**Background**

After a stroke, many people can't open or close one hand. They need repeated passive exercise at home, for an hour a day. The product is a pneumatic hand rehabilitation set: a powered left glove, a pump unit, a glove for the sound hand that leads the exercise, an inflatable massage mitt and a 65 mm grip ball. The maker sews cloth goods and moulds plastics, and sells 20,000 sets a year.

**Goals**

- Curl each finger through at least 160° and the thumb through 110°, then bring them back to straight, in about 3 s a stroke.
- Grip with 1 N at each fingertip, and open a mildly spastic hand (0.2 N m a finger).
- Let a carer leave any finger out of the exercise.
- Last two years of daily use.

**Constraints**

- The hand is an adult's, about 190 mm round the palm.
- The powered glove weighs at most 250 g and the whole set 1.5 kg.
- With its plugs out, the unit fits within 210 x 160 x 80 mm.
- Air stays below 100 kPa in the glove and 40 kPa in the mitt, even if the controls fail.
- The stop key or a power cut must let the hand go.
- Mains is 100 to 240 V. Nothing in the unit or the gloves exceeds 24 V.
- The control face can be wiped with a damp cloth. Noise is at most 50 dB(A) at 1 m.
- Works cost is at most €45 a set.
- The maker's blow-moulding machines don't run polyurethane, and sewing hands are scarce.

The designer's answer:

**What the hand asks of the air**

A long finger reaches about 110 mm from knuckle to tip, so 1 N there needs 0.11 N m. Opening needs 0.2 N m. An hour a day at 3 s a stroke is 600 cycles, or about 440,000 in two years, so folds and air joints matter more than peak force.

The actuators lie side by side on the back of the hand, about 21 mm apart at the closest. That caps a round bellows at 19 mm. With necks of 11 mm and a 0.4 mm wall, the mean diameter is 14.6 mm, or 167 mm². At 65 kPa this pushes with 10.9 N. The bellows' axis stands 15.4 mm above the middle of a strip that cannot stretch, so the finger gets 10.9 x 0.0154 = 0.17 N m to close. At 75 kPa of vacuum it gets 0.19 N m to open.

**One tube and one spine for each finger**

A finger's actuator can bend in five to seven places, 32 in the whole glove. A separate bellows at each place would have 64 cemented ends, each a possible leak. One blown tube through the whole finger has two ends, so the glove has ten.

Each tube has four folds in every section and a plain neck between sections. Curling a finger by 180° lengthens the tube by π x 15.4 = 48 mm. Two of the little finger's six sections lie on the back of the hand, which can't bend, so 16 folds share this: 3 mm each on the axis, and 4.9 mm at the crown. Polyurethane would be my first choice for flexing, but our machines can't blow it, so the bellows are soft PVC.

The spine is one injection moulding in TPU: a strip of 18 x 1.2 mm with arches that hold the necks. The greatest thrust, 13.4 N, puts only 0.6 MPa in the strip. A 19 mm fold can't pass an 11.1 mm arch, so every arch but the tip's is slit at the crown. A wedge spreads it, the neck drops in on cement, and the arch springs shut.

Index, middle and ring share one spine and one bellows. That leaves three moulds of each kind instead of five, which serves the cost aim.

**Cloth with few seams**

Five separate finger cloths would each need a cross seam. Instead, the blue back panel, with all five fingers and their webs, is one cut of 2 mm neoprene. It joins the black hand panel along a single zigzag seam. Most cloth is cut on steel-rule dies. The fingertip pockets are stretched over a form. The cuff is open on the palm side and closes with two hook straps, so a stiff hand can be laid in.

**One pump that blows and sucks**

Closing needs pressure and opening needs vacuum. A second pump adds 305 g and saves at most two valves of 18 g, which takes the set from 1,250 g to about 1,520 g and over the limit. So one 12 V diaphragm pump does both, and two three-way solenoid valves choose which side of it meets the line.

The five bellows hold about 85 ml straight and 120 ml fully curled. Going from 75 kPa of vacuum to 65 kPa of pressure takes 120 x 1.65 - 85 x 0.25 = about 180 ml of free air, and a little more for the hose. The pump gives 15 L/min, or 250 ml/s, unloaded.

**Leaving a finger out**

Five solenoid valves would add 10 W to a 15 W unit and outgrow a 24 W adapter. Housed in the unit, they would also need five hoses to the glove. Five bought stopcocks round the back of the wrist do the job with one hose and a moulded PP manifold. They are three-way ones, because a two-way stopcock would trap the air of a finger shut off under pressure, out of the stop key's reach. The quarter turn that shuts off the line opens the finger to a 2 mm hole in the stopcock's side. This is the third port, cut back because the crowded wrist has no room for another barb. For about 20° in the middle of the turn, line and hole are both shut. The price is crowding: the handles are 29 mm long, and two neighbours among the four finger valves can be shut together only if they roll aside on their soft tubes.

**Letting go when something fails**

The pump can reach 120 kPa, so a spring relief valve on the line opens at 80 kPa. The mitt uses the same coupling, and each of its two cushions has its own valve, which opens at 30 kPa and passes the pump's full 15 L/min. With a valve in the lower cushion alone, a kinked lower tube would leave the upper one on the 80 kPa valve, at twice the mitt's limit. A dump valve stays shut only while it has current. The stop key cuts that current without the controller, and so does a power cut.

**The unit on the table**

A bought adapter keeps mains out of the case and supplies 12 V. The case is two ABS mouldings with 2.6 mm walls, parted at 34 mm and held by four screws from below. The pump floats in four rubber grommets, and a rubber sleeve carries its motor. Slots in the floor let air through, and 7 mm feet keep them open.

The control face is one PET film with formed keys. A clear pane closes its two display openings from behind, so no gap is left for water. The board hangs under the lid.

Six leads have slack for lifting the lid by 70 mm. The supply has the only three-way plug and the sensor the only one of 2 mm pitch. Pump and valves share one plug type and can still be swapped, so every unit is run through all its modes before packing.

**Leading glove and mitt**

The leading glove measures 191 mm round inside and carries a bought bend sensor over the index finger's knuckle. Its shell is cut by laser, because its 1.5 mm vents are too fine for a die. The thumb has a sewn stall.

The mitt is two flat cushions of coated nylon. Sewn edge to edge they would open to only about 150 mm at the cuff. Two pleat leaves between them bring this to about 220 mm. Skin and liner are welded along a 10 mm margin and the stitches through them stay inside that margin, so none pierces a cushion's air space.

**Assembly and service**

The panels, cuff and straps are sewn first, and each pocket before its finger's actuator goes on. Each actuator is cemented and leak-tested on its own before it is glued to the cloth, so a leak costs one finger and not a glove. Tubes, stopcocks and manifold push on and pull off again. In the unit, the pump, valves and tubes go into the bottom shell, the leads are plugged in, and the lid is screwed on.

**Check against the brief**

The model doesn't yet have the two changes called for below before release: it still has the bellows at their present height, and stopcocks that shut both ways in the middle of their turn.

- Curl of 160° and 110°: laid out for 180° and 130°; to be tested on a hand.
- Stroke of 3 s: to be tested; about 2 s is expected.
- Fingertip force of 1 N: to be tested. The long finger has 0.17 N m against 0.11, and in a full fist, bending the bellows may use up the difference.
- Opening against 0.2 N m: missed. The finger gets 0.19 N m at straight, less what the bellows takes. A stiffer hand won't open fully. Before release the bellows must stand higher above the strip, by an amount to be worked out once its own resistance is measured; each fold then stretches further.
- Leaving out a finger: met, with the crowding named above.
- Two years' life: to be tested. The PVC folds are the main risk, and their strain must be worked out before the moulds are cut, at the stretch of the raised bellows, which is more than the present 4.9 mm.
- Hand of 190 mm: the leading glove has 191 mm, a close fit with 1 mm to spare, and the mitt's cuff about 220 mm, so both meet it; the powered glove's fit is to be tested.
- Glove of 250 g: about 215 g estimated; to be weighed.
- Set of 1.5 kg: about 1,250 g estimated; to be weighed.
- Unit size: met, at 188 x 143 x 69 mm over its fittings.
- Pressure limits: the valves are set at 80 kPa for the glove and 30 kPa in each cushion of the mitt; to be tested at full flow.
- Letting go: met for every finger whose handle stands at one of its two stops. An open finger empties through the dump valve, and a shut one through the hole in its stopcock. A handle left halfway still keeps the finger's air in until someone turns it to a stop. That risk remains, and the instructions tell the carer to turn each handle as far as it goes. This doesn't settle it: before release the plug's side bore and the hole must both be widened round the plug, so that the finger meets the hole before it loses the line.
- Voltage: met, at 12 V from an adapter rated for mains of 100 to 240 V.
- Wiping: met by the closed film.
- Noise: to be tested.
- Cost: not costed. Parts, moulding and sewing time must be added up against €45 before release, and the sewing time also against the hands there are. One pump, hand stopcocks, shared finger pieces and the one-cut back panel serve it.

design.py (build123d, millimetres) builds the pieces and their assembly, and ends with product, the parts list, where each made piece names the folder of its shop programs. Its other words: bodies: what moves as one, the first standing still; joins: how the copies of a body hold; joints: a tree, each at 0 in the pose drawn; holds_by: the pair that keeps a setting, or hand, or load; loose: taken away before the rest moves; flexible: thin and springy; stops: copies that meet at the end of a range; cables: drawn only; order: each copy with the way it comes from, and how far; show: about six seconds of the product at work; stands: false if it is held, hung or bolted down; mounted: what a wall, door or bench holds; beside: lies by the product; flexes: a piece that bends as the hinge; slings: cloth or cord fast to two bodies; limbs: a latch, tab or flap that bends as part of its piece; yearly: how many are made in a year; spec: the ratings, loads, sizes and flows of such a product; drives: what moves each axis; tools: tool points with their payload. Part 1 of 3:

FILE: design.py
"""Pneumatic hand rehabilitation set: powered left glove, pump unit, mirror glove, massage mitt and grip ball."""

import math
from collections import namedtuple
from functools import cache

from build123d import *


STANDING = (Align.CENTER, Align.CENTER, Align.MIN)
HANGING = (Align.CENTER, Align.CENTER, Align.MAX)
AHEAD = (Align.CENTER, Align.MIN)
DRAFT, PIN_DRAFT = 1, 0.6

# ---- Finger actuators: +y runs to the fingertip, z = 0 is the outside of the cloth
BELLOWS_Z = 16
# One blown tube runs through each finger, with a plain neck in every arch
CREST_D, FOLDS, FOLD_LEAN = 19, 4, 1
NECK_D, NECK_WALL, NECK_TAPER = 11, 0.5, 1.5
BELLOWS_WALL = 0.4
SECTION_L = {"Short": 11, "Long": 15}
# One moulded spine carries it: an unbroken strip, which takes the thrust of 13.4 N at most, with all its arches
STRIP_W, STRIP_T, STRIP_FILLET = 18, 1.2, 0.8
MOUNT_W, MOUNT_L, MOUNT_ROUND = 17.5, 7.5, 1
MOUNT_WALL, RING_WALL, MOUNT_CORED = 2, 2.5, 10.5  # two pockets from below, up to the ring round the neck
CROWN_SLIT = 0.5  # every arch but the tip's is spread here to take its neck from above, and springs shut on the cement
BASE_L = {"Short": 10, "Long": 16.5}
TIP_L, TIP_ROUND, TIP_WALL = 13.5, 3, 3
CEMENT_PLAY, LEAD_IN = 0.1, 0.4
NIPPLE_D, NIPPLE_L, NIPPLE_WALL = 13, 7, 1.2  # a cap over the inlet neck, behind a shoulder in the first arch
SPIGOT_D = 8.5  # the far end steps down, for a cap as long as the nipple and as wide as a neck

Actuator = namedtuple("Actuator", "base sections")
ACTUATORS = {
    "Long": Actuator("Long", ("Long", "Short", "Short", "Short", "Short", "Long", "Long")),
    "Little": Actuator("Short", ("Long", "Short", "Short", "Short", "Short", "Long")),
    "Thumb": Actuator("Short", ("Short", "Long", "Short", "Short", "Long")),
}
Finger = namedtuple("Finger", "root heading roll kind bend")
FINGERS = {  # bend: the whole finger's range
    "little": Finger((-189.5, 4), 21, 0, "Little", (-65, 180)),  # upright as on a hand, so that it curls beside its neighbour
    "ring": Finger((-168.5, 13), 11, 0, "Long", (-85, 180)),
    "middle": Finger((-148, 24), 2.5, 0, "Long", (-85, 180)),
    "index": Finger((-129, 5), -6.5, 0, "Long", (-85, 180)),
    "thumb": Finger((-117.5, -4), -33.5, 45, "Thumb", (-50, 130)),
}
HAND_SECTIONS = 2  # of each actuator lie behind the knuckle
CURL_DEPTH = 0.125  # an evenly bent bellows' tip turns about a line under its middle, so deep for its length
WORKING_BAR, VACUUM_BAR, MITT_BAR, STROKE_SECONDS = 0.65, 0.75, 0.25, 2  # at the highest level: 0.17 N m to close a finger, 0.19 to open it
RELIEF_BAR, MITT_RELIEF_BAR = 0.8, 0.3  # where the spring valves of glove and mitt open

# ---- Cloth of the powered glove
GLOVE_Z = 100  # the back of the wearer's hand above the table
CLOTH_T = 2
FINGER_W, FINGER_END_R, FINGER_OVER = 27, 11, 2
FINGER_POCKET, THUMB_POCKET = (42, 10.5), (36, 15)  # length and depth: 60 and 69 round inside
POCKET_T, POCKET_ROUND = 1.5, 8
POCKET_BAND, POCKET_EYE = 7, (7, 5)
FLANK_R, FLANK_BACK = 4, 1
SKIRTS = {"little": (4, 20), "thumb": (10, 5)}  # radius and depth, round the two edges of the hand
BACK_HEADING = 5  # the long axis of the blue panel
FLAPS = {  # left, right and root of what bends with each finger, across and along that axis
    "little": (-240, -198, 80), "ring": (-198, -160, 100), "middle": (-158, -124, 98), "index": (-124, -80, 82), "thumb": (-64, -25, 25),
}
SEAM = [(-165, 57.5), (-137, 53), (-113, 49), (-96, 42)]  # between black and blue
THUMB_WEB = [(-105, 68), (-101, 60), (-90, 56.5), (-80, 58)]
THUMB_WEB_ENDS = (72, 81)  # along index and thumb
WEBS = {("little", "ring"): 90, ("ring", "middle"): 111, ("middle", "index"): 106}  # y of each crotch
CUFF_AT, CUFF_HEADING = (-148.5, -25), -16
CUFF_W, CUFF_H, CUFF_R = 76, 44, 15
CUFF_BACK, CUFF_FRONT, CUFF_FLAP, CUFF_FLAP_R = -24, 21, 35, 8
CUFF_SPLIT, CUFF_GAP = 12, 2
STRAP_W, STRAP_END = 26, -20
SHORT_STRAP, SHORT_STRAP_Y = (42, 16), 24
HOOK_PAD, HOOK_T, HOOK_X = (28, 14, 3), 0.5, -3.5  # about 30 N in shear
STITCH_W, STITCH_PITCH, THREAD_W, THREAD_H = 1.6, 2.2, 0.7, 0.2
SEAM_W, SEAM_PITCH, STRAP_SEAM_X = 5, 3.6, 6
TOP_STITCH_W, PAD_STITCH, OVEREDGE_W = 0.5, 1.5, 2

# ---- Valves, manifold and tubes
BARB_D, BARB_CREST, BARB_TIP, BARB_L, AIR_BORE = 4.3, 5, 3.8, 7, 2.1  # for tube of 4 mm bore
TAP_D, TAP_L, TAP_BORE = 3, 6, 1.2  # plain spigots for tube of 2.5 mm bore
TUBE, HOSE, MITT_TUBE, GAUGE_TUBE = (6.5, 4), (7, 4), (6, 4), (4.5, 2.5)  # outside and bore
VALVE_D, VALVE_BORE, VALVE_FOOT, VALVE_TOP, VALVE_STOP = 11, 7, -8.5, 5.5, 4
VALVE_PORT, PORT_D = 6, 5.6
VALVE_VENT = 2  # the third way: a bare hole in the body's side, which lets a finger's air out once it is shut off
PLUG_PLAY, PLUG_END_PLAY = 0.04, 0.2
HUB_D, HUB_TOP, DIMPLE, WING_L, WING_W, WING_RISE = 12, 12.5, (4.5, 1.5), 29, 4, 2.3
VALVES = {  # x, y, height over the cloth, heading, lean
    "little": (-187.5, -29.5, 12.5, -2, -32),
    "ring": (-174, -29, 19, 0, -20),
    "middle": (-160.2, -29.5, 22.5, -3, -7),
    "index": (-146.3, -30, 22.4, -7, 7),
    "thumb": (-107.5, -39.5, 0.6, -17, 68),
}
MANIFOLD_AT, MANIFOLD_L, MANIFOLD_D = (-171.5, -71.5, 17), 43, 6.6
BRANCH_PITCH, BRANCH_L, COLLAR = 10, 5.5, (7.4, 1.2)
JUNCTION_D, JUNCTION_H, TEE_ARM, FORK_ARM, FORK_ANGLE = 8, 6.2, 4.5, 6, 35
THUMB_FEED_WAY = [(-126, -69.5, GLOVE_Z + 12)]
HOSE_WAY = [(-217, -78, 114), (-231, -111, 100), (-238, -180, 46), (-228, -255, 8), (-170, -292, 4.8), (-60, -298, 4.6), (0, -283, 13)]

# ---- Pump unit: the origin is the middle of the case's underside
UNIT_AT = (37, -142)
CASE_W, CASE_D, CASE_R, CASE_EDGE = 188, 132, 7, 5
CASE_H, CASE_SPLIT, CASE_WALL, CASE_DRAFT = 62, 34, 2.6, 1.5
LIP_H, LIP_T, LIP_PLAY = 2, 1.2, 0.3
BAND_STEP, FRONT_BANDS, BACK_BANDS = 0.5, (-37, -46, -55), (48.5, 56)
FOOT_D, FOOT_H, FOOT_PITCH = 12, 7, (136, 100)
Screw = namedtuple("Screw", "d length head head_h pilot boss")
SCREW, BOARD_SCREW, CLEAR_D = Screw(2.9, 9.5, 5.5, 2.4, 2.3, 6), Screw(2.2, 6.5, 4.2, 1.8, 1.75, 5), 3.4  # thread-forming
TOWER_PITCH, TOWER_H, TOWER_D, TOWER_BORE = (164, 108), 48, 9.6, 6.4
RIB_T = 1.4
GRILLES, GRILLE_SLOT, GRILLE_PITCH, GRILLE_SLOTS = [(-22, -30), (36, 45)], (18, 2), 5, 9  # in the floor, for air and sound
PANEL_Y, PANEL_W, PANEL_D, PANEL_T, PANEL_SINK, PANEL_PLAY = 7, 153, 67, 0.25, 0.4, 0.4
PANE, PANE_T = (25, 47), 0.1  # clear film, bonded under both windows: the panel is sealed and can be wiped
KEY_D, KEY_RISE, KEY_HOLE = 14, 0.4, 13  # each dome stands 0.2 over its switch
ROUND_KEYS = [(x, y) for y in (16, -10.5) for x in (-61, -41.5, -22)]  # mirror, active, massage; start, stop, level
POWER_KEY = (43.5, 3.5)
TIMER_KEY, TIMER_L, TIMER_PITCH = (24, 1), 43, 24
SWITCHES = [*ROUND_KEYS, *[(TIMER_KEY[0], TIMER_KEY[1] + s * TIMER_PITCH / 2) for s in (1, -1)], POWER_KEY]
LAMP_D, LAMP_RISE, LAMP_BELOW = 1.6, 0.1, 5.2  # each lamp shines through a pip in the unbroken film
LAMPS = [(x, y - LAMP_BELOW) for x, y in ROUND_KEYS]
DIGIT_W, DIGIT_L, DIGIT_H, DIGIT_PITCH, WINDOW_R = 7.6, 12.7, 7, 8.2, 0.5
WINDOWS = [((0, 12.5), 2), ((0, -11.5), 1)]  # minutes and level: middle, digits
DIGITS = [(x + (k - (n - 1) / 2) * DIGIT_PITCH, y) for (x, y), n in WINDOWS for k in range(n)]
SEGMENT_L, SEGMENT_W, SEGMENT_T = 3.8, 1.1, 2
BOARD_W, BOARD_D, BOARD_T, BOARD_HOLE = 140, 66, 1.6, 2.7
BOARD_Z = CASE_H - PANEL_SINK - PANE_T - DIGIT_H - BOARD_T
BOARD_SCREWS = [(x, y) for x in (-58, 0, 58) for y in (-28, 28)]
HEADERS = {"dump": (-10, -28), **{name: (10 + 9.5 * k, -28) for k, name in enumerate(("pump", "mirror", "close", "open"))}, "supply": (48.5, -28)}
# Supply and sensor each have a plug of their own; the four loads share a plug and a pin-out
Connector = namedtuple("Connector", "width depth height mated span keys")  # span: between the two wired contacts
LOAD_CONNECTOR = Connector(7.4, 5.8, 7, 9.8, 2.5, (-2, 2))  # JST XH, two ways
SUPPLY_CONNECTOR = Connector(9.9, 5.8, 7, 9.8, 5, (-3.25, 3.25))  # JST XH, three ways with the middle one empty
SIGNAL_CONNECTOR = Connector(5.9, 4.5, 6, 8, 2, (0,))  # JST PH, two ways
CONNECTORS = {**dict.fromkeys(HEADERS, LOAD_CONNECTOR), "supply": SUPPLY_CONNECTOR, "mirror": SIGNAL_CONNECTOR}
HEADER_WALL, HEADER_FLOOR, PLUG_KEY_W, WIRE_PITCH = 0.8, 2, 0.8, 2.5
GAUGE_AT, GAUGE_BODY = (64, -16), (7, 7, 3.5)  # XGZP6859D
PORT_Z = 16
COUPLING_X, SOCKET_X, JACK_X = -22.5, 24, 62
PANEL_THREAD, JACK_THREAD, HOLE_PLAY = 12, 8, 0.2
PAD_D = 19  # upright seats for the panel fittings
PAD_Y, PAD_T = 65.6, 3.2
COUPLING_D, COUPLING_L, COUPLING_BACK = 14, 10, 10
NOSE_D, NOSE_L, GRIP_D, GRIP_L = 7.9, 14, 11, 9  # quick coupling of 1/8 inch flow size
SOCKET_FRONT, SOCKET_BACK, SOCKET_BORE, SOCKET_PINS, SIGNAL_PLUG_L = 9.5, 6.5, 9.6, 5.4, 34  # GX12-2
JACK_L, DC_PLUG_L = 13, 22  # 5.5 x 2.1 barrel

PUMP_AT, PUMP_LIFT = (-70, -20), 6.5
PUMP_SIDE, PUMP_H, CRANKCASE_L, CRANKCASE_Y, HEAD_Y, COVER_Y, BRACKET_T = 40, 72, 29, 7, 47, 63, 1.5
PUMP_HOLES = [(-5.3, 12.7), (-5.3, 48.7), (46.2, 48.7), (46.2, 5.9)]
MOTOR_Y, MOTOR_D, FLUX_RING_D, FLUX_RING_END, MOTOR_END, TAG_PITCH = 27.3, 35.8, 37.5, 67, 86, 28
PUMP_BARB_D, PUMP_BARB_L, PUMP_BARB_Y, PUMP_BARB_PITCH, PUMP_BORE = 6.5, 12, 67.4, 12.5, 3.5
SLEEVE_D, SLEEVE_BORE, SLEEVE_L, SLEEVE_X = 42, 35, 16, 69
GROMMET_HOLE, GROMMET_BORE, GROMMET_D, GROMMET_FLANGE = 8, 5, 12, 1.8
GROMMET_SQUEEZE, WASHER_D, WASHER_HOLE, WASHER_T = 0.3, 11, 3.7, 0.8  # the washer seats on the boss, and the pump floats in rubber
SOLENOID_X, SOLENOID_Y, SOLENOID_Z = {"close": 56, "open": 80, "dump": 32}, 20, 13
COIL, SOLENOID_HEAD, VENT_L = (15, 20, 13), 12, 7
CLAMP, CLAMP_T, CLAMP_PITCH, CRADLE_PITCH = (62, 22), 1, 24, 13
FOAM, FOAM_T, FOAM_SQUEEZED = (14, 18), 2, 1.4
AIR_LINE_Y, RELIEF_X, RELIEF_L = -25, 4, 14
PRESSURE_WAY, SUCTION_WAY = [(10, 46, 22), (36, 33, 31), (52, 14, 39)], [(18, 47, 36), (52, 40, 39), (77, 14, 40)]
GAUGE_WAY = [(63, -19, 30), (59, -39, 29), (65, -52, 36), (76, -41, 42)]  # slack for lifting the lid
VALVE_LEAD_WAY = {"close": (38, -21, 31), "open": (53, -20, 22), "dump": (10, -22, 38)}
ADAPTER, ADAPTER_AT = (52, 88, 37), (178, -292)

# ---- Mirror glove: the origin is the middle of the cuff, on the palm
MIRROR_AT, MIRROR_HEADING = (-149, -203.5), 1
MIRROR_W, MIRROR_L, MIRROR_T = 82, 112, 1.5
MIRROR_H, MIRROR_R = 25, 8  # 191 round the hand, 65 round the outer fingers and 75 round the middle ones
SLOT_PITCH, SLOT_W, SLOT_L, GUSSET_T = 22.5, 7, 26, 1.5
KEYHOLE_AT, KEYHOLE, BINDING_W, BINDING_JOINT = (-7, 52), (40, 30), 5.5, -11
TAB_X, TAB_Y, TAB_W, TAB_SEAM = (-24, 34.5), 0.5, 42, 1.5
TAB_HOOK_X, SLIT_W = 10, 0.6  # the tab draws a slit shut that runs from the keyhole to the hem
HEM_W, HEM_T = 4, 0.5
VENTS = [(x, y) for x in (-11, 11, 31) for y in (89, 97, 105)] + [(1, 81), (23, 81), (31, 68), (-31, 105)]
VENT_D = 1.5
PALM_PAD, PALM_PAD_AT, PALM_T = (36, 52, 14), (14.5, 46), 4
STALL, STALL_AT, STALL_HEADING, STALL_T = (32, 52, 10), (-21, 38), 8, 1  # 69 round inside; it lies folded under the palm
THUMB_HOLE, STALL_HEEL = (20, 28), 17  # stall and palm are sewn together round this hole
SENSOR_AT, SENSOR_HEADING = (-32, 24), 1
SHEATH, SHEATH_WALL, SHEATH_R, SHEATH_L, BOOT = (8, 2.5), 0.5, 0.8, 55, (8, 20, 4)
FILM_W, FILM_T = 6.35, 0.5  # flex sensor FS-L-0055

# ---- Mitt: two flat air cushions, empty as they lie, closed along both sides and round the crown, and open at the cuff
MITT_AT, MITT_Z = (49, 70), 14.6  # it lies on its lower tube and its lower relief valve
MITT_R, MITT_CROWN_Y, MITT_CROWN = 60.5, 14.5, (-9, 199)
MITT_CUFF = [(41, -112), (2, -125.5), (-37.5, -120.5)]
MITT_CORNER_R, MITT_T = 5, 0.5
LINER_T = 3  # padded on the side of the hand
PLEAT_W = 24  # two leaves fold in between the cushions: they tie these together, and open the cuff to 223 round
MITT_FACE = 2 * MITT_T + LINER_T  # from the middle to the outside of a skin
MITT_STITCH, MITT_HEM = 3, 4  # from the edge; skin and liner are welded flat on each other for 10 mm from it, so no stitch pierces a cushion
MITT_PORTS = {1: (-27, -48.5), -1: (-27.5, -45)}  # upper and lower cushion
MITT_PORT_WAY = (-0.3, -1, 0)
EYELET_HOLE, EYELET_RIM, EYELET_DOME = 8, 12, 1.3
EYELET_SHEET, EYELET_ROLL = 0.25, 1
MITT_RELIEF_AT, MITT_RELIEF_D = (20, 20), 10  # in each cushion, so that a kinked tube leaves neither without a valve
FLANGE_D, FLANGE_T = 24, 0.6
DISH_D, DISH_DEPTH = 16, 0.9  # the elbow's flange passes under the set eyelet, and only its brim is welded
ELBOW_FOOT = -MITT_T - DISH_DEPTH - FLANGE_T
ELBOW_D, ELBOW_Z, ELBOW_ARM = 5.7, 5, 4.3  # its round corner is 6.9 across, and threads through the eyelet
FORK_AT, FORK_HEADING = (1, -25), -12
MITT_TUBE_WAY = (14, -2, 11.4)  # x, y and the height over the mitt's middle; the lower tube runs as far under it
MITT_HOSE_WAY = [(-4, -55, 9), (-5.5, -76, 3.6), (-6, -95, 3.4), (3, -150, 3.4), (13, -200, 3.5), (14, -222, 3.8)]
SPARE_PLUG_AT = (14, -262)

# ---- Grip ball: it lies on the table under the palm
BALL_AT, BALL_D, SPIKE_L, SPIKE_D, SPIKE_RINGS = (-143, 58), 65, 6.5, 5, 10
BALL_WALL = 2


# ======== Places

def polar(radius, angle):
    return Vector(radius * math.cos(math.radians(angle)), radius * math.sin(math.radians(angle)))


def lean(height, angle=DRAFT):
    return height * math.tan(math.radians(angle))


def point(frame, x=0, y=0, z=0):
    return (frame * Pos(x, y, z)).position


def way(frame, x=0, y=0, z=0):
    return point(frame, x, y, z) - frame.position


def plan(frame, x=0, y=0, z=0):
    spot = point(frame, x, y, z)
    return Vector(spot.X, spot.Y)


def port(at, toward):
    """The root of a barb, with z along it."""
    return Plane(origin=at, z_dir=toward).location


def root_frame(name):
    return Pos(*FINGERS[name].root) * Rot(0, 0, FINGERS[name].heading)


def finger_frame(name):
    """The thumb stands on a flank that falls away round the hand's edge."""
    roll = FINGERS[name].roll
    return GLOVE * root_frame(name) * Pos(0, 0, -FLANK_R) * Rot(0, roll, 0) * Pos(FINGER_W / 2 if roll else 0, 0, FLANK_R)


def station(kind, section):
    """Where a section's folds begin."""
    base, sections = ACTUATORS[kind]
    return BASE_L[base] + sum(SECTION_L[size] + MOUNT_L for size in sections[:section])


def inlet(kind):
    """Where the nipple begins: in a long first arch, the tube reaches in to it."""
    return station(kind, 0) - BASE_L["Short"]


def spine_length(kind):
    return station(kind, len(ACTUATORS[kind].sections)) - MOUNT_L + TIP_L


def knuckle(name):
    """Where a finger's blue cloth begins."""
    return station(FINGERS[name].kind, HAND_SECTIONS) - MOUNT_L / 2


def fingertip(name):
    """Where it ends."""
    return spine_length(FINGERS[name].kind) + FINGER_OVER


def cloth_edge(name, side, along):
    return plan(finger_frame(name), side * FINGER_W / 2, along, -CLOTH_T)


def valve_frame(name):
    x, y, height, heading, tilt = VALVES[name]
    return GLOVE * Pos(x, y, height) * Rot(0, 0, heading) * Rot(0, tilt, 0)


GLOVE = Pos(0, 0, GLOVE_Z)
HAND_BACK = GLOVE * Rot(0, 0, BACK_HEADING)
CUFF = GLOVE * Pos(*CUFF_AT, -CLOTH_T - CUFF_H / 2) * Rot(0, 0, CUFF_HEADING)
MANIFOLD = GLOVE * Pos(*MANIFOLD_AT)
UNIT = Pos(*UNIT_AT, FOOT_H)
BOARD = UNIT * Pos(0, PANEL_Y, BOARD_Z)
PUMP = UNIT * Pos(*PUMP_AT, CASE_WALL + PUMP_LIFT)
SOLENOIDS = {name: UNIT * Pos(x, SOLENOID_Y, SOLENOID_Z) for name, x in SOLENOID_X.items()}
CLAMP_X, CLAMP_Z = SOLENOID_X["close"], SOLENOID_Z + COIL[2] / 2 + FOAM_SQUEEZED
CLAMP_SCREWS = [(CLAMP_X + s * CLAMP_PITCH / 2, SOLENOID_Y) for s in (-1, 1)]
WASHER_Z = BRACKET_T + GROMMET_FLANGE - GROMMET_SQUEEZE
PUMP_SCREWS = [(PUMP_AT[0] + x, PUMP_AT[1] + y) for x, y in PUMP_HOLES]
TOWERS = [(a * TOWER_PITCH[0] / 2, b * TOWER_PITCH[1] / 2) for a in (-1, 1) for b in (-1, 1)]
WALL_HOLES = [(COUPLING_X, -1, PANEL_THREAD), (SOCKET_X, -1, PANEL_THREAD), (JACK_X, 1, JACK_THREAD)]  # x, wall, thread
TEES = {name: UNIT * Pos(x, AIR_LINE_Y, SOLENOID_Z) * Rot(0, 0, 0 if name == "dump" else 90) for name, x in SOLENOID_X.items()}
RELIEF = UNIT * Pos(RELIEF_X, AIR_LINE_Y, SOLENOID_Z)
COUPLING = UNIT * Pos(COUPLING_X, -PAD_Y, PORT_Z) * Rot(90, 0, 0)
SOCKET = UNIT * Pos(SOCKET_X, PAD_T - PAD_Y, PORT_Z) * Rot(90, 0, 0)
JACK = UNIT * Pos(JACK_X, PAD_Y, PORT_Z) * Rot(-90, 0, 0)
HEADER_FRAMES = {name: BOARD * Pos(*at) * Rot(180, 0, 0) for name, at in HEADERS.items()}
GAUGE = BOARD * Pos(*GAUGE_AT) * Rot(180, 0, 0)
HOSE_PLUGS = [COUPLING * Pos(0, 0, COUPLING_L), Pos(*SPARE_PLUG_AT, GRIP_D / 2) * Rot(-90, 0, 0)]
SUPPLY = Pos(*ADAPTER_AT, ADAPTER[2]) * Rot(0, 0, -90) * Rot(0, 180, 0)
MIRROR = Pos(*MIRROR_AT, STALL[2]) * Rot(0, 0, MIRROR_HEADING)
SENSOR = MIRROR * Pos(*SENSOR_AT, MIRROR_H) * Rot(0, 0, SENSOR_HEADING)
MITT = Pos(*MITT_AT, MITT_Z)
FORK = Pos(*FORK_AT, MITT_Z) * Rot(0, 0, FORK_HEADING) * Rot(0, 90, 0)

VALVE_PORTS = [port((0, s * VALVE_PORT, 0), (0, s, 0)) for s in (-1, 1)]
MANIFOLD_ENDS = [port((s * MANIFOLD_L / 2, 0, 0), (s, 0, 0)) for s in (-1, 1)]
MANIFOLD_BRANCHES = [port(((k - 1.5) * BRANCH_PITCH, BRANCH_L, 0), (0, 1, 0)) for k in range(4)]
TEE_PORTS = [port(polar(TEE_ARM, a), polar(1, a)) for a in (0, 90, 180)]
TEE_TAP = Pos(0, 0, JUNCTION_H / 2 + 0.4)
GAUGE_TAP = Pos(0, 0, GAUGE_BODY[2] + 0.5)
FORK_PORTS = [port(polar(FORK_ARM, a), polar(1, a)) for a in (-90, 90 + FORK_ANGLE, 90 - FORK_ANGLE)]
ELBOW_PORT = port((ELBOW_ARM, 0, ELBOW_Z), (1, 0, 0))
PUMP_PORTS = [port((PUMP_SIDE, PUMP_BARB_Y, (PUMP_SIDE + s * PUMP_BARB_PITCH) / 2), (1, 0, 0)) for s in (-1, 1)]  # outlet, inlet
COMMON_PORT = port((0, -(COIL[1] + SOLENOID_HEAD) / 2, COIL[2] / 2), (0, 0, 1))
WORKING_PORT = port((0, -COIL[1] / 2 - SOLENOID_HEAD, 0), (0, -1, 0))
VENT_PORT = port((0, COIL[1] / 2, 0), (0, 1, 0))
RELIEF_PORTS = [port((s * RELIEF_L / 2, 0, 0), (s, 0, 0)) for s in (1, -1)]


# ======== Shared features

def turned(*profile):
    """A body of revolution about z, from (radius, z) corners."""
    with BuildPart() as part:
        with BuildSketch(Plane.XZ):
            Polygon(*profile, align=None)
        revolve(axis=Axis.Z)
    return part.part


def along_finger(*profile):
    """The same about the bellows' axis, from (radius, y) corners."""
    return Pos(0, 0, BELLOWS_Z) * Rot(-90, 0, 0) * turned(*profile)


def barb(stem):
    """A hose barb on a stem that reaches so far back."""
    return turned((0, -stem), (PORT_D / 2, -stem), (PORT_D / 2, -0.3), (BARB_D / 2, 0), (BARB_D / 2, BARB_L / 2 - 0.2),
                  (BARB_CREST / 2, BARB_L / 2), (BARB_TIP / 2, BARB_L), (0, BARB_L))


def airway(stem, draft=PIN_DRAFT):
    return turned((0, -stem), (AIR_BORE / 2, -stem), (AIR_BORE / 2 + lean(stem + BARB_L, draft), BARB_L), (0, BARB_L))


def tap(stem):
    return turned((0, -stem), (TAP_D / 2 + 0.5, -stem), (TAP_D / 2 + 0.4, 0), (TAP_D / 2, 0), (TAP_D / 2 - lean(TAP_L, PIN_DRAFT), TAP_L), (0, TAP_L))


def tap_bore(stem):
    return turned((0, -stem), (TAP_BORE / 2 - 0.05, -stem), (TAP_BORE / 2 + 0.05, TAP_L), (0, TAP_L))


def flat_piece(outline, thickness):
    with BuildPart() as part:
        extrude(outline, amount=thickness, dir=(0, 0, 1))
    return part.part


def loop(width, height, radius, thickness, start, end):
    """A cloth sleeve about y."""
    with BuildPart() as part:
        with BuildSketch(Plane.XZ.offset(-end)):
            for inset, mode in ((0, Mode.ADD), (thickness, Mode.SUBTRACT)):
                if 2 * radius < height:
                    RectangleRounded(width - 2 * inset, height - 2 * inset, radius - inset, mode=mode)
                else:
                    SlotOverall(width - 2 * inset, height - 2 * inset, mode=mode)
        extrude(amount=end - start)
    return part.part


def zigzag(path, width, pitch, over_edge=0):
    """Thread stitched along a path. Over an edge on its left, every other stitch runs down so far."""
    count = 2 * round(path.length / pitch)
    spots = [(path @ (k / count), (path % (k / count)).cross(Vector(0, 0, 1)), (-1) ** k * width / 2) for k in range(count + 1)]
    left, right = ([at + across * (swing + s * THREAD_W / 2) for at, across, swing in spots] for s in (-1, 1))
    with BuildPart() as thread:
        with BuildSketch():
            Polygon(*right, *reversed(left), align=None)
        extrude(amount=THREAD_H, dir=(0, 0, 1))
        if over_edge:
            with Locations(*[Plane(at + across * swing, x_dir=across) for at, across, swing in spots[1::2]]):
                Box(TOP_STITCH_W, THREAD_W, over_edge, align=HANGING)
    return thread.part


def top_stitch(outline, inset):
    """A row of straight stitches so far inside an outline."""
    with BuildSketch() as thread:
        add(offset(outline, TOP_STITCH_W / 2 - inset, mode=Mode.PRIVATE))
        add(offset(outline, -TOP_STITCH_W / 2 - inset, mode=Mode.PRIVATE), mode=Mode.SUBTRACT)
    return thread.sketch


# ======== Finger actuators

def bellows_form(kind, fold_wall=0, neck_wall=0):
    """A finger tube's outside, or the room inside these walls. Crests and roots are equally round."""
    neck, spigot, flank = NECK_D / 2 - neck_wall, SPIGOT_D / 2 - neck_wall, polar(1, FOLD_LEAN)
    step_down, end = (spine_length(kind) - TIP_WALL - back for back in (NIPPLE_L, NIPPLE_WALL))
    with BuildPart() as part:
        with BuildSketch(Plane.XZ):
            with BuildLine():
                wall = Polyline((0, end), *[(radius, inlet(kind) + NIPPLE_WALL) for radius in (0, neck)])
                for section, size in enumerate(ACTUATORS[kind].sections):
                    start = station(kind, section)
                    bend = (SECTION_L[size] / FOLDS * flank.X - (CREST_D - NECK_D) * flank.Y) / (1 - flank.Y) / 4
                    crest_r, root_r = bend + BELLOWS_WALL / 2 - fold_wall, bend - BELLOWS_WALL / 2 + fold_wall
                    slope = ((CREST_D - NECK_D) / 2 - 2 * bend * (1 - flank.Y)) / flank.X
                    wall = Polyline(wall @ 1, (neck, start - NECK_TAPER), (NECK_D / 2 - fold_wall, start))
                    for _ in range(FOLDS):
                        wall = JernArc(wall @ 1, (0, 1), root_r, FOLD_LEAN - 90)
                        wall = PolarLine(wall @ 1, slope, FOLD_LEAN)
                        wall = JernArc(wall @ 1, wall % 1, crest_r, 180 - 2 * FOLD_LEAN)
                        wall = PolarLine(wall @ 1, slope, 180 - FOLD_LEAN)
                        wall = JernArc(wall @ 1, wall % 1, root_r, FOLD_LEAN - 90)
                    wall = Line(wall @ 1, (neck, start + SECTION_L[size] + NECK_TAPER))
                Polyline(wall @ 1, (neck, step_down - NECK_TAPER), (spigot, step_down), (spigot, end), (0, end))
            make_face()
        revolve(axis=Axis.Z)
    return part.part


def bellows(kind):
    with BuildPart() as part:
        add(bellows_form(kind))
        add(bellows_form(kind, BELLOWS_WALL, NECK_WALL), mode=Mode.SUBTRACT)
    return part.part


def make_long_bellows():
    return bellows("Long")


def make_little_bellows():
    return bellows("Little")


def make_thumb_bellows():
    return bellows("Thumb")


def arch(length, nose=MOUNT_ROUND):
    """An arch before its bore."""
    shoulder = MOUNT_W / 2 - lean(BELLOWS_Z)
    with BuildPart() as part:
        with BuildSketch(Plane.XZ):
            with BuildLine():
                side = Line((MOUNT_W / 2, 0), (shoulder, BELLOWS_Z))
                TangentArc(side @ 1, (-shoulder, BELLOWS_Z), tangent=side % 1)
                Polyline((-shoulder, BELLOWS_Z), (-MOUNT_W / 2, 0), side @ 0)
            make_face()
        extrude(amount=length, dir=(0, 1, 0))
        with BuildSketch(Plane.YZ):
            Trapezoid(length, BELLOWS_Z + MOUNT_W, 90 - DRAFT, align=Align.MIN)
        extrude(amount=MOUNT_W, both=True, mode=Mode.INTERSECT)
        for end, radius in ((0, MOUNT_ROUND), (-1, nose)):
            fillet(part.faces().sort_by(Axis.Y)[end].edges().sort_by(Axis.Z)[1:], radius)
    return part.part


def spine_bore(kind):
    """The seats of nipple and necks, in line, blind in the tip."""
    cap, neck, end = (NIPPLE_D + CEMENT_PLAY) / 2, (NECK_D + CEMENT_PLAY) / 2, spine_length(kind) - TIP_WALL
    shoulder = inlet(kind) + NIPPLE_L
    return along_finger((0, 0), (cap + LEAD_IN, 0), (cap, LEAD_IN), (cap, shoulder), (neck, shoulder), (neck, end), (0, end))


def arch_spans(kind):
    """Where each arch begins, and its length."""
    between = [(station(kind, k) - MOUNT_L, MOUNT_L) for k in range(1, len(ACTUATORS[kind].sections))]
    return [(0, station(kind, 0)), *between, (spine_length(kind) - TIP_L, TIP_L)]


def spine(kind):
    length, spans = spine_length(kind), arch_spans(kind)
    with BuildPart() as part:
        with BuildSketch():
            with Locations((0, length / 2)):
                Rectangle(2 * STRIP_W, 2 * length)
        extrude(amount=STRIP_T)
        for start, span in spans:
            with Locations((0, start)):
                add(arch(span, TIP_ROUND if span == TIP_L else MOUNT_ROUND))
        fillet([edge for foot in part.faces().filter_by(Plane.XY).sort_by(Axis.Z)[-1].inner_wires() for edge in foot.edges()], STRIP_FILLET)
        with BuildSketch() as strip:
            with Locations((0, length / 2)):
                Rectangle(STRIP_W, length + STRIP_W - MOUNT_W)
            for end, radius in ((0, MOUNT_ROUND), (-1, TIP_ROUND)):
                fillet(strip.vertices().group_by(Axis.Y)[end], radius)
        extrude(amount=2 * BELLOWS_Z, mode=Mode.INTERSECT)
        with BuildPart(mode=Mode.SUBTRACT):
            with BuildSketch():
                for start, span in spans:
                    with Locations((0, start + span / 2)), GridLocations((MOUNT_W - MOUNT_WALL) / 2, 0, 2, 1):
                        RectangleRounded((MOUNT_W - 3 * MOUNT_WALL) / 2, span - 2 * MOUNT_WALL, MOUNT_ROUND)
            extrude(amount=MOUNT_CORED, taper=2 * DRAFT)
            add(along_finger((0, 0), (NECK_D / 2 + RING_WALL, 0), (NECK_D / 2 + RING_WALL, length), (0, length)), mode=Mode.SUBTRACT)
        add(spine_bore(kind), mode=Mode.SUBTRACT)
        with BuildSketch(Plane.XY.offset(BELLOWS_Z + NECK_D / 2)):
            Rectangle(CROWN_SLIT, length - TIP_L - MOUNT_L, align=AHEAD)
        extrude(amount=NECK_D / 2, taper=-DRAFT, mode=Mode.SUBTRACT)
    return part.part


def make_long_spine():
    return spine("Long")


def make_little_spine():
    return spine("Little")


def make_thumb_spine():
    return spine("Thumb")


def cap_socket(neck):
    radius = (neck + CEMENT_PLAY) / 2
    return turned((0, NIPPLE_WALL), (radius, NIPPLE_WALL), (radius, NIPPLE_L - 2 * LEAD_IN), (radius + LEAD_IN, NIPPLE_L), (0, NIPPLE_L))


def make_tip_cap():
    with BuildPart() as part:
        Cylinder(NECK_D / 2, NIPPLE_L, align=STANDING)
        chamfer(part.edges().sort_by(Axis.Z)[0], LEAD_IN)
        add(cap_socket(SPIGOT_D), mode=Mode.SUBTRACT)
    return part.part


def make_inlet_nipple():
    with BuildPart() as part:
        Cylinder(NIPPLE_D / 2, NIPPLE_L, align=STANDING)
        add(cap_socket(NECK_D), mode=Mode.SUBTRACT)
        with Locations(Rot(180, 0, 0)):
            add(barb(NIPPLE_WALL / 2))
            add(airway(NIPPLE_WALL), mode=Mode.SUBTRACT)
    return part.part


# ======== Cloth of the powered glove

def fold_point(name, along):
    return plan(root_frame(name), 0, along)


def seam_line():
    return [cloth_edge("little", 1, knuckle("little")), *map(Vector, SEAM), fold_point("thumb", knuckle("thumb"))]


def flank(name):
    """The hand panel's side under thumb or little finger, and its skirt round the edge of the hand."""
    roll, (radius, drop) = FINGERS[name].roll, SKIRTS[name]
    side, width = (1, (FINGER_W + STRIP_W) / 2) if roll else (-1, STRIP_W / 2)
    with BuildPart() as part:
        with BuildSketch(Plane.XZ.offset(FLANK_BACK)):
            with BuildLine():
                hems = []
                for depth in (0, CLOTH_T):
                    ridge = JernArc((0, -depth), (side, 0), FLANK_R - depth, -roll) @ 1 if roll else Vector(0, -depth)
                    slope = Line(ridge, ridge + polar(side * width, -roll))
                    edge = JernArc(slope @ 1, slope % 1, radius - depth, roll - side * 90)
                    hems.append(Line(edge @ 1, edge @ 1 + (edge % 1) * drop) @ 1)
                Line(*hems)
                Line((0, 0), (0, -CLOTH_T))
            make_face()
        extrude(amount=FLANK_BACK + knuckle(name), dir=(0, 1, 0))
    return root_frame(name) * part.part


def make_hand_panel():
    wrist = [plan(CUFF, s * (CUFF_W - CUFF_R) / 2, STRAP_W / 2) for s in (1, -1)]
    with BuildPart() as part:
        with BuildSketch():
            Polygon(*seam_line(), fold_point("thumb", -FLANK_BACK), *wrist, fold_point("little", -FLANK_BACK), fold_point("little", knuckle("little")), align=None)
        extrude(amount=CLOTH_T, dir=(0, 0, -1))
        add(flank("little"))
        add(flank("thumb"))
    return part.part


def thumb_web():
    return [cloth_edge("index", 1, THUMB_WEB_ENDS[0]), *THUMB_WEB, fold_point("thumb", THUMB_WEB_ENDS[1])]


def web_end(name, side, y):
    """How far along a finger its edge reaches y."""
    return (y - cloth_edge(name, side, 0).Y) / math.cos(math.radians(FINGERS[name].heading))


def crotch(left, right, inset=0):
    """Three points of the arc between two fingers, so far inside the cloth."""
    y, sides = WEBS[left, right], ((left, 1), (right, -1))
    low = [cloth_edge(name, side, web_end(name, side, y)) for name, side in sides]
    rise = (low[1] - low[0]).length / 2
    horns = [plan(finger_frame(name), side * (FINGER_W / 2 - inset), web_end(name, side, y + rise)) for name, side in sides]
    return horns[0], (low[0] + low[1]) / 2 - Vector(0, inset), horns[1]


def finger_edges(inset=0):
    """The free edge round the four fingers, from the little finger's knuckle to the thumb's web."""
    half, radius = FINGER_W / 2 - inset, FINGER_END_R - inset
    spot = plan(finger_frame("little"), -half, knuckle("little") - 2 * inset)
    with BuildLine() as edge:
        for name, neighbour in (*WEBS, ("index", None)):
            run = Line(spot, plan(finger_frame(name), -half, fingertip(name) - FINGER_END_R))
            run = JernArc(run @ 1, run % 1, radius, -90)
            run = Line(run @ 1, run @ 1 + (run % 1) * (FINGER_W - 2 * FINGER_END_R))
            run = JernArc(run @ 1, run % 1, radius, -90)
            if neighbour:
                web = ThreePointArc(*crotch(name, neighbour, inset))
                Line(run @ 1, web @ 0)
                spot = web @ 1
            else:
                Line(run @ 1, plan(finger_frame(name), half, THUMB_WEB_ENDS[0] - 2 * inset))
    return edge.wire()


def make_back_panel():
    """The blue back of the glove, with all five fingers and their webs in one cut."""
    web, fingers, home = thumb_web(), finger_edges(), HAND_BACK.inverse()
    with BuildPart() as part:
        with BuildSketch(home * GLOVE):
            with BuildLine():
                add(fingers)
                Spline(*web)
                Polyline(web[-1], *reversed(seam_line()), cloth_edge("little", -1, knuckle("little")))
            make_face()
        extrude(amount=CLOTH_T, dir=(0, 0, -1))
        ridge = home * GLOVE * root_frame("thumb") * Pos(0, knuckle("thumb"))
        with BuildSketch(ridge * Plane.YZ.location):  # the fold down to the thumb
            Rectangle(THUMB_WEB_ENDS[1] - knuckle("thumb"), CLOTH_T, align=(Align.MIN, Align.MAX))
        revolve(axis=Axis(point(ridge, z=-FLANK_R), way(ridge, y=1)), revolution_arc=FINGERS["thumb"].roll)
        with BuildSketch(home * finger_frame("thumb") * Pos(0, fingertip("thumb"))):
            add(finger_end(fingertip("thumb") - knuckle("thumb")))
        extrude(amount=-CLOTH_T)
    return part.part


def finger_end(length, inset=0):
    """The outline of a finger's cloth, back from its end at y = 0."""
    with BuildSketch() as outline:
        with Locations((0, -length)):
            Rectangle(FINGER_W - 2 * inset, length - inset, align=AHEAD)
        fillet(outline.vertices().group_by(Axis.Y)[-1], FINGER_END_R - inset)
    return outline.sketch


def pocket_form(length, height, inset):
    with BuildPart() as part:
        extrude(finger_end(length, inset), amount=height - inset)
        fillet(part.edges().group_by(Axis.Z)[-1].sort_by(Axis.Y)[1:], POCKET_ROUND - inset)
    return part.part


def pocket_eye(length):
    """The half-moon opening at the last finger joint."""
    with BuildSketch() as eye:
        with Locations((0, POCKET_BAND - length)):
            Ellipse(*POCKET_EYE)
            Rectangle(FINGER_W, FINGER_W, align=AHEAD, mode=Mode.INTERSECT)
        fillet(eye.vertices().group_by(Axis.Y)[0], POCKET_T / 2)
    return eye.sketch


def pocket_hollow(length, height):
    """The room for the fingertip, which runs out at the back and, rounded, through the eye."""
    with BuildPart() as part:
        add(pocket_form(length + POCKET_BAND, height, POCKET_T))
        extrude(pocket_eye(length), amount=height + POCKET_T)
        fillet(part.edges(Select.NEW).filter_by_position(Axis.Z, height / 2, height), POCKET_T + 0.1)
    return part.part


def pocket(length, height):
    with BuildPart() as part:
        add(pocket_form(length, height, 0))
        with BuildSketch():  # the eye's turned-out rim
            offset(pocket_eye(length), POCKET_T)
        extrude(amount=height - 0.1)
        add(pocket_hollow(length, height), mode=Mode.SUBTRACT)
    return part.part


def make_fingertip_pocket():
    return pocket(*FINGER_POCKET)


def make_thumb_pocket():
    return pocket(*THUMB_POCKET)


def make_cuff():
    palm = Plane.XY.offset(-CUFF_H / 2)
    with BuildPart() as part:
        add(loop(CUFF_W, CUFF_H, CUFF_R, CLOTH_T, CUFF_BACK, CUFF_FRONT))
        with BuildSketch(palm) as flap:  # over the heel of the hand
            Rectangle(CUFF_W - 2 * CUFF_R - 2, CUFF_FLAP, align=AHEAD)
            fillet(flap.vertices().group_by(Axis.Y)[-1], CUFF_FLAP_R)
        extrude(amount=CLOTH_T)
        with BuildSketch(palm):
            with Locations((CUFF_SPLIT, 0)):
                Rectangle(CUFF_GAP, 3 * CUFF_FLAP)
        extrude(amount=CLOTH_T, mode=Mode.SUBTRACT)
    return part.part


def make_wrist_strap():
    with BuildPart() as part:
        add(loop(CUFF_W + 2 * CLOTH_T, CUFF_H + 2 * CLOTH_T, CUFF_R + CLOTH_T, CLOTH_T, -STRAP_W / 2, STRAP_W / 2))
        with BuildSketch(Plane.XY.offset(-CUFF_H / 2)):  # the sewn end is square, the free end round
            with Locations((STRAP_END - 1, 0)):
                Rectangle(STRAP_W / 2 + 1, 2 * STRAP_W, align=(Align.MIN, Align.CENTER))
            with Locations((STRAP_END + STRAP_W / 2, 0)):
                Circle(STRAP_W / 2, mode=Mode.SUBTRACT)
        extrude(amount=-CLOTH_T, mode=Mode.SUBTRACT)
    return part.part


def make_palm_strap():
    with BuildSketch() as outline:
        SlotOverall(*SHORT_STRAP)
    return flat_piece(outline.sketch, CLOTH_T)


def pad_outline(width, length, radius):
    with BuildSketch() as outline:
        RectangleRounded(width, length, radius)
    return outline.sketch


def make_hook_pad():
    return flat_piece(pad_outline(*HOOK_PAD), HOOK_T)


def make_pad_thread(pad):
    return flat_piece(top_stitch(pad_outline(*pad), PAD_STITCH), THREAD_H)


def make_seam_thread():
    return zigzag(Wire.make_polygon(seam_line(), close=False).trim(0.02, 0.98), SEAM_W, SEAM_PITCH)


def make_web_thread():
    edge = Edge.make_spline([Vector(spot) for spot in thumb_web()])
    inside = [edge @ (k / 12) + (edge % (k / 12)).cross(Vector(0, 0, STITCH_W)) for k in range(13)]
    return zigzag(Edge.make_spline(inside), STITCH_W, STITCH_PITCH)


def make_strap_thread():
    return zigzag(Edge.make_line((0, 1 - STRAP_W / 2), (0, STRAP_W / 2 - 1)), 2 * STITCH_W, STITCH_PITCH)


def overedge(path):
    return zigzag(path, OVEREDGE_W, STITCH_PITCH, CLOTH_T + THREAD_W)


def edge_runs():
    """The seam round the four fingers, by what each stretch moves with. The middle web stays with the hand"""
    edge = finger_edges(OVEREDGE_W / 2)
    outer, middle, inner = (edge.param_at_point(crotch(*pair, OVEREDGE_W / 2)[1]) for pair in WEBS)
    gap, web = THREAD_W / edge.length, STITCH_PITCH / edge.length
    runs = {"little": (0, outer), "ring": (outer + gap, middle - web), "web": (middle - web, middle + web), "middle": (middle + web, inner), "index": (inner + gap, 1)}
    return {name: edge.trim(*ends) for name, ends in runs.items()}


def make_crotch_thread():
    return overedge(edge_runs()["web"])


def make_edge_thread(name):
    """The stitches over one finger's edge, from crotch to crotch. At the tip they take in the pocket."""
    if name != "thumb":
        return overedge(edge_runs()[name])
    edge = Wire(finger_end(fingertip(name) - knuckle(name) + OVEREDGE_W, OVEREDGE_W / 2).edges().sort_by(Axis.Y)[1:])
    edge = edge if (edge @ 0).X < 0 else edge.mirror(Plane.YZ)
    return overedge(edge.trim((THUMB_WEB_ENDS[1] - knuckle(name)) / edge.length, 1))


# ======== Valves and fittings

def make_valve_body():
    bore, outer, top = VALVE_BORE / 2, VALVE_D / 2, VALVE_TOP + VALVE_STOP
    with BuildPart() as part:
        add(turned((0, VALVE_FOOT), (bore + 0.9, VALVE_FOOT), (outer, VALVE_FOOT + 0.5), (outer, top - 0.2), (bore + 0.8, top), (0, top)))
        with Locations((0, 0, VALVE_TOP)):  # half of the rim stays as the plug's two stops
            Box(2 * VALVE_D, VALVE_D, VALVE_D, align=(Align.CENTER, Align.MIN, Align.MIN), mode=Mode.SUBTRACT)
        with Locations(*VALVE_PORTS):
            add(barb(VALVE_PORT - bore))
            add(airway(VALVE_PORT), mode=Mode.SUBTRACT)
        add(valve_seat(), mode=Mode.SUBTRACT)
        with Locations(port((0, 0, 0), (-1, 0, 0))):  # the vent, closed by the plug while the finger is open
            Cylinder(VALVE_VENT / 2, VALVE_D, align=STANDING, mode=Mode.SUBTRACT)
    return part.part


def valve_seat():
    bore, floor, top = VALVE_BORE / 2, VALVE_FOOT + 2, VALVE_TOP + VALVE_STOP
    return turned((0, floor), (bore, floor), (bore, top - LEAD_IN), (bore + LEAD_IN, top), (0, top))

def make_valve_plug():
    stem, hub, (dimple, sunk) = (VALVE_BORE - PLUG_PLAY) / 2, HUB_D / 2, DIMPLE
    collar, foot = VALVE_TOP + VALVE_STOP + PLUG_END_PLAY, VALVE_FOOT + 2 + PLUG_END_PLAY
    with BuildPart() as part:
        add(turned((0, foot), (stem, foot), (stem, collar), (hub, collar), (hub, HUB_TOP - 0.6), (hub - 0.6, HUB_TOP),
                   (dimple / 2, HUB_TOP), (dimple / 2 - LEAD_IN, HUB_TOP - sunk), (0, HUB_TOP - sunk)))
        with BuildSketch(Plane.XY.offset(collar)):  # the quarter lug between the stops
            Circle(VALVE_D / 2)
            Circle(stem - 0.5, mode=Mode.SUBTRACT)
            Rectangle(HUB_D, HUB_D, align=Align.MIN, mode=Mode.INTERSECT)
        extrude(amount=0.1 - VALVE_STOP)
        with BuildPart():  # the wings rise to swing over the next valve's hub
            with BuildSketch(Plane.YZ):
                Polygon((hub - 1.5, collar + 0.1), (hub, collar + 0.1), (hub + 3, HUB_TOP), (WING_L / 2 + 1, HUB_TOP + 0.2),
                        (WING_L / 2 + 1, HUB_TOP + WING_RISE), (hub + 3, HUB_TOP + WING_RISE), (hub - 1.5, HUB_TOP - 0.3), align=None)
                mirror(about=Plane.YZ)
            extrude(amount=WING_W, both=True)
            with BuildSketch():
                SlotOverall(WING_L, WING_W, rotation=90)
            extrude(amount=2 * HUB_TOP, mode=Mode.INTERSECT)
        Cylinder(AIR_BORE / 2, VALVE_D, rotation=(90, 0, 0), mode=Mode.SUBTRACT)
        with Locations(port((0, 0, 0), (1, 0, 0))):  # a quarter turn brings this side bore to the finger, and the main bore to the vent
            Cylinder(VALVE_VENT / 2, VALVE_D, align=STANDING, mode=Mode.SUBTRACT)
    return part.part


def make_manifold():
    with BuildPart() as part:
        Cylinder(MANIFOLD_D / 2, MANIFOLD_L - 1, rotation=(0, 90, 0))
        with GridLocations((MANIFOLD_L - 1 - COLLAR[1]) / 2, 0, 3, 1):
            Cylinder(COLLAR[0] / 2, COLLAR[1], rotation=(0, 90, 0))
        with Locations(*MANIFOLD_ENDS):
            add(barb(1))
        with Locations(*MANIFOLD_BRANCHES):
            add(barb(BRANCH_L))
            add(airway(BRANCH_L), mode=Mode.SUBTRACT)
        with Locations(*MANIFOLD_ENDS):
            add(manifold_bore(), mode=Mode.SUBTRACT)
    return part.part


def manifold_bore():
    """Half of the main passage, tapered for its core pin."""
    return turned((0, -MANIFOLD_L / 2), (AIR_BORE / 2 + 0.05, -MANIFOLD_L / 2), (AIR_BORE / 2 + 0.25, BARB_L), (0, BARB_L))


def junction(ports, arm):
    with BuildPart() as part:
        Cylinder(JUNCTION_D / 2, JUNCTION_H)
        with Locations(*ports):
            add(barb(arm - JUNCTION_D / 3))
        Cylinder(AIR_BORE, AIR_BORE + 0.5, mode=Mode.SUBTRACT)
        with Locations(*ports):
            add(airway(arm - 1.7, 0), mode=Mode.SUBTRACT)
    return part.part


def make_tee():
    return junction(TEE_PORTS, TEE_ARM)


def make_sensor_tee():
    with BuildPart() as part:
        add(junction(TEE_PORTS[::2], TEE_ARM))
        with Locations(TEE_TAP):
            add(tap(1.5))
            add(tap_bore(TEE_TAP.position.Z), mode=Mode.SUBTRACT)
    return part.part


def make_y_piece():
    return junction(FORK_PORTS, FORK_ARM)


def elbow_well():
    return turned((0, ELBOW_FOOT), (AIR_BORE / 2 + 0.3, ELBOW_FOOT), (AIR_BORE / 2 + 0.2, ELBOW_Z + 1.2), (0, ELBOW_Z + 1.2))


def make_mitt_elbow():
    face = [(EYELET_RIM / 2, -MITT_T - DISH_DEPTH), (DISH_D / 2, -MITT_T), (FLANGE_D / 2, -MITT_T)]
    with BuildPart() as part:
        with BuildSketch(Plane.XZ):
            with BuildLine():
                post = Polyline((0, ELBOW_FOOT), *[(radius, z - FLANGE_T) for radius, z in face], *reversed(face), (ELBOW_D / 2, -MITT_T - DISH_DEPTH), (ELBOW_D / 2, ELBOW_Z))
                dome = JernArc(post @ 1, post % 1, ELBOW_D / 2, 90)
                Line(dome @ 1, post @ 0)
            make_face()
        revolve(axis=Axis.Z)
        with Locations(ELBOW_PORT):
            add(barb(ELBOW_ARM))
            add(airway(ELBOW_ARM), mode=Mode.SUBTRACT)
        add(elbow_well(), mode=Mode.SUBTRACT)
    return part.part


def make_mitt_relief_valve():
    post, foot, top = MITT_RELIEF_D / 2, -MITT_T - FLANGE_T, MITT_Z - MITT_FACE
    with BuildPart() as part:
        add(turned((0, foot), (FLANGE_D / 2, foot), (FLANGE_D / 2, -MITT_T), (post, -MITT_T), (post, top - 1), (post - 1, top), (0, top)))
        with Locations((0, 0, foot)):  # the seat, shut
            Cylinder(2, 3, align=STANDING, mode=Mode.SUBTRACT)
        with Locations((0, 0, ELBOW_Z)), PolarLocations(post, 4):  # it blows off sideways, clear of the table
            Box(3, 3, 2, mode=Mode.SUBTRACT)
    return part.part


def make_tube(name):
    """A cut length of tube as it lies, from the root of its first barb."""
    run = tubes()[name]
    (outside, bore), home = run.size, run.start.inverse()
    end = home * run.end
    on_pump = run.ends[0] == "Pump-1"
    first, last = Vector(0, 0, PUMP_BARB_L + 2 if on_pump else BARB_L + 1), point(end, z=BARB_L)
    with BuildPart() as part:
        with BuildLine() as path:
            if plan(end).length < 0.01:
                Line((0, 0, 0), end.position)
            elif way(end, z=1) == Vector(0, 0, 1) and abs(end.position.Z) < 0.01:  # a hairpin
                Line((0, 0, 0), first)
                TangentArc(first, first + end.position, tangent=(0, 0, 1))
                Line(first + end.position, end.position)
            else:
                Line((0, 0, 0), first)
                Spline(first, *[point(home, *spot) for spot in run.via], last, tangents=[(0, 0, 1), way(end, z=-1)], tangent_scalars=(1.1, 1.1))
                Line(last, end.position)
        for diameter, mode in ((outside, Mode.ADD), (bore, Mode.SUBTRACT)):
            with BuildSketch():
                Circle(diameter / 2)
            sweep(path=path.wire(), mode=mode)
        if on_pump:  # stretched over the pump's larger barb
            swell = PUMP_BARB_D / 2
            add(turned((swell - 0.5, 0), (swell + 1, 0), (swell + 1, PUMP_BARB_L - 1), (swell - 0.5, PUMP_BARB_L + 1.5)))
            Cylinder(swell - 0.1, PUMP_BARB_L, align=STANDING, mode=Mode.SUBTRACT)
    return part.part


# ======== Pump unit

def case_half(side, inset=0):
    """The case above (1) or below (-1) its seam, or the room so far inside it."""
    height = (CASE_H - CASE_SPLIT if side > 0 else CASE_SPLIT) - inset
    with BuildPart() as part:
        with BuildSketch(Plane.XY.offset(CASE_SPLIT)):
            RectangleRounded(CASE_W - 2 * inset, CASE_D - 2 * inset, CASE_R - inset)
        extrude(amount=height, taper=CASE_DRAFT)
        fillet(part.edges().group_by(Axis.Z)[-1], CASE_EDGE - inset)
        if side < 0:
            mirror(about=Plane.XY.offset(CASE_SPLIT), mode=Mode.REPLACE)
        else:
            for bands, toward in ((FRONT_BANDS, Align.MAX), (BACK_BANDS, Align.MIN)):
                for k, y in enumerate(bands, 1):
                    with Locations((0, y, CASE_H - inset - k * BAND_STEP)):
                        Box(CASE_W, CASE_D, CASE_EDGE, align=(Align.CENTER, toward, Align.MIN), mode=Mode.SUBTRACT)
    return part.part


def case_outline(inset):
    with BuildSketch(Plane.XY.offset(CASE_SPLIT)) as outline:
        RectangleRounded(CASE_W - 2 * inset, CASE_D - 2 * inset, CASE_R - inset)
    return outline.sketch


def boss(height, screw=SCREW):
    """A screw boss that rises from a wall at z = 0."""
    return turned((0, -0.5), (screw.boss / 2 + lean(height), -0.5), (screw.boss / 2, height), (0, height))


def grommet_boss(height):
    """A ribbed seat for a grommet, and the spigot that runs through it."""
    seat, spigot = PUMP_LIFT - GROMMET_FLANGE, GROMMET_BORE / 2
    with BuildPart() as part:
        with BuildSketch():
            Rectangle(GROMMET_D, RIB_T + 0.2)
            Rectangle(RIB_T + 0.2, GROMMET_D)
        extrude(amount=seat, taper=DRAFT)
        add(boss(seat))
        add(turned((0, seat), (spigot + 0.2, seat), (spigot + 0.1, height - LEAD_IN), (spigot - 0.2, height), (0, height)))
    return part.part


def pilot(height, depth, screw=SCREW):
    radius = screw.pilot / 2
    return turned((0, height - depth), (radius - 0.08, height - depth), (radius, height - LEAD_IN), (radius + LEAD_IN, height), (0, height))


def screw_well():
    top = TOWER_H - CASE_WALL
    return turned((0, 0), (TOWER_BORE / 2 + lean(top), 0), (TOWER_BORE / 2, top), (CLEAR_D / 2, top), (CLEAR_D / 2, TOWER_H), (0, TOWER_H))


def make_bottom_shell():
    cradle_x, motor_y, motor_z = PUMP_AT[0] + SLEEVE_X + SLEEVE_L / 2, PUMP_AT[1] + MOTOR_Y, CASE_WALL + PUMP_LIFT + PUMP_SIDE / 2
    floor = Plane.XY.offset(CASE_WALL)
    with BuildPart() as part:
        add(case_half(-1))
        add(case_half(-1, CASE_WALL), mode=Mode.SUBTRACT)
        with BuildPart():  # the lip that locates the top shell
            extrude(case_outline(CASE_WALL - LIP_T), amount=LIP_H, taper=CASE_DRAFT)
            extrude(case_outline(CASE_WALL), amount=LIP_H, taper=-CASE_DRAFT, mode=Mode.SUBTRACT)
        with BuildSketch():
            with Locations(*GRILLES), GridLocations(GRILLE_PITCH, 0, GRILLE_SLOTS, 1):
                SlotOverall(*GRILLE_SLOT, rotation=90)
        extrude(amount=CASE_WALL, mode=Mode.SUBTRACT)
        with Locations(*TOWERS):
            add(turned((0, 1), (TOWER_D / 2 + lean(TOWER_H), 1), (TOWER_D / 2, TOWER_H), (0, TOWER_H)))
            add(screw_well(), mode=Mode.SUBTRACT)
        with BuildSketch(floor):  # two saddles under the motor's sleeve
            with Locations((cradle_x, motor_y)), GridLocations(SLEEVE_L / 2, 0, 2, 1):
                Rectangle(RIB_T + 0.2, SLEEVE_D / 2)
        extrude(amount=PUMP_LIFT + 1, taper=DRAFT)
        with Locations((cradle_x, motor_y, motor_z)):
            Cylinder(SLEEVE_D / 2, SLEEVE_L, rotation=(0, 90, 0), mode=Mode.SUBTRACT)
        with BuildSketch(floor):  # two notched ribs locate the solenoid valves
            with Locations((CLAMP_X, SOLENOID_Y)), GridLocations(0, CRADLE_PITCH, 1, 2):
                Rectangle(2 * CLAMP_PITCH + COIL[0], RIB_T + 0.2)
        extrude(amount=SOLENOID_Z - COIL[2] / 2, taper=DRAFT)
        with Locations(*[(x, SOLENOID_Y, SOLENOID_Z) for x in SOLENOID_X.values()]):
            Box(COIL[0] + 0.4, COIL[1], COIL[2], mode=Mode.SUBTRACT)
        for spots, post, height in ((PUMP_SCREWS, grommet_boss, PUMP_LIFT + WASHER_Z), (CLAMP_SCREWS, boss, CLAMP_Z - CASE_WALL)):
            with Locations(floor), Locations(*spots):
                add(post(height))
                add(pilot(height, min(height + 1.1, SCREW.length + 1)), mode=Mode.SUBTRACT)
        for x, wall, thread in WALL_HOLES:
            with Locations(Pos(x, 0, 0) * Rot(0, 0, 90 - 90 * wall)):
                add(wall_pad())
                add(wall_seat(thread), mode=Mode.SUBTRACT)
    return part.part


def wall_pad():
    """A nearly upright land inside the wall for a fitting's nut or flange."""
    with BuildPart() as part:
        with BuildSketch(Plane.XY.offset(CASE_WALL - 0.2)):
            with Locations((0, PAD_Y - PAD_T - lean(PORT_Z - PANEL_THREAD / 2 - CASE_WALL, PIN_DRAFT))):
                Rectangle(PAD_D, PAD_T / 2, align=AHEAD)
        extrude(amount=PORT_Z + PAD_D / 2 - CASE_WALL, taper=PIN_DRAFT)
    return part.part


def wall_seat(thread):
    """A fitting's hole with its spot face."""
    radius = (thread + HOLE_PLAY) / 2
    return Pos(0, PAD_Y, PORT_Z) * Rot(-90, 0, 0) * turned((0, -PAD_T), (radius, -PAD_T), (radius, 0), (PAD_D / 2 - 1, 0), (PAD_D / 2, 2), (0, 2))


def window_width(digits):
    return (digits - 1) * DIGIT_PITCH + DIGIT_W + 0.2


def lip_rebate():
    return flat_piece(case_outline(CASE_WALL - LIP_T - LIP_PLAY), LIP_H + LIP_PLAY)
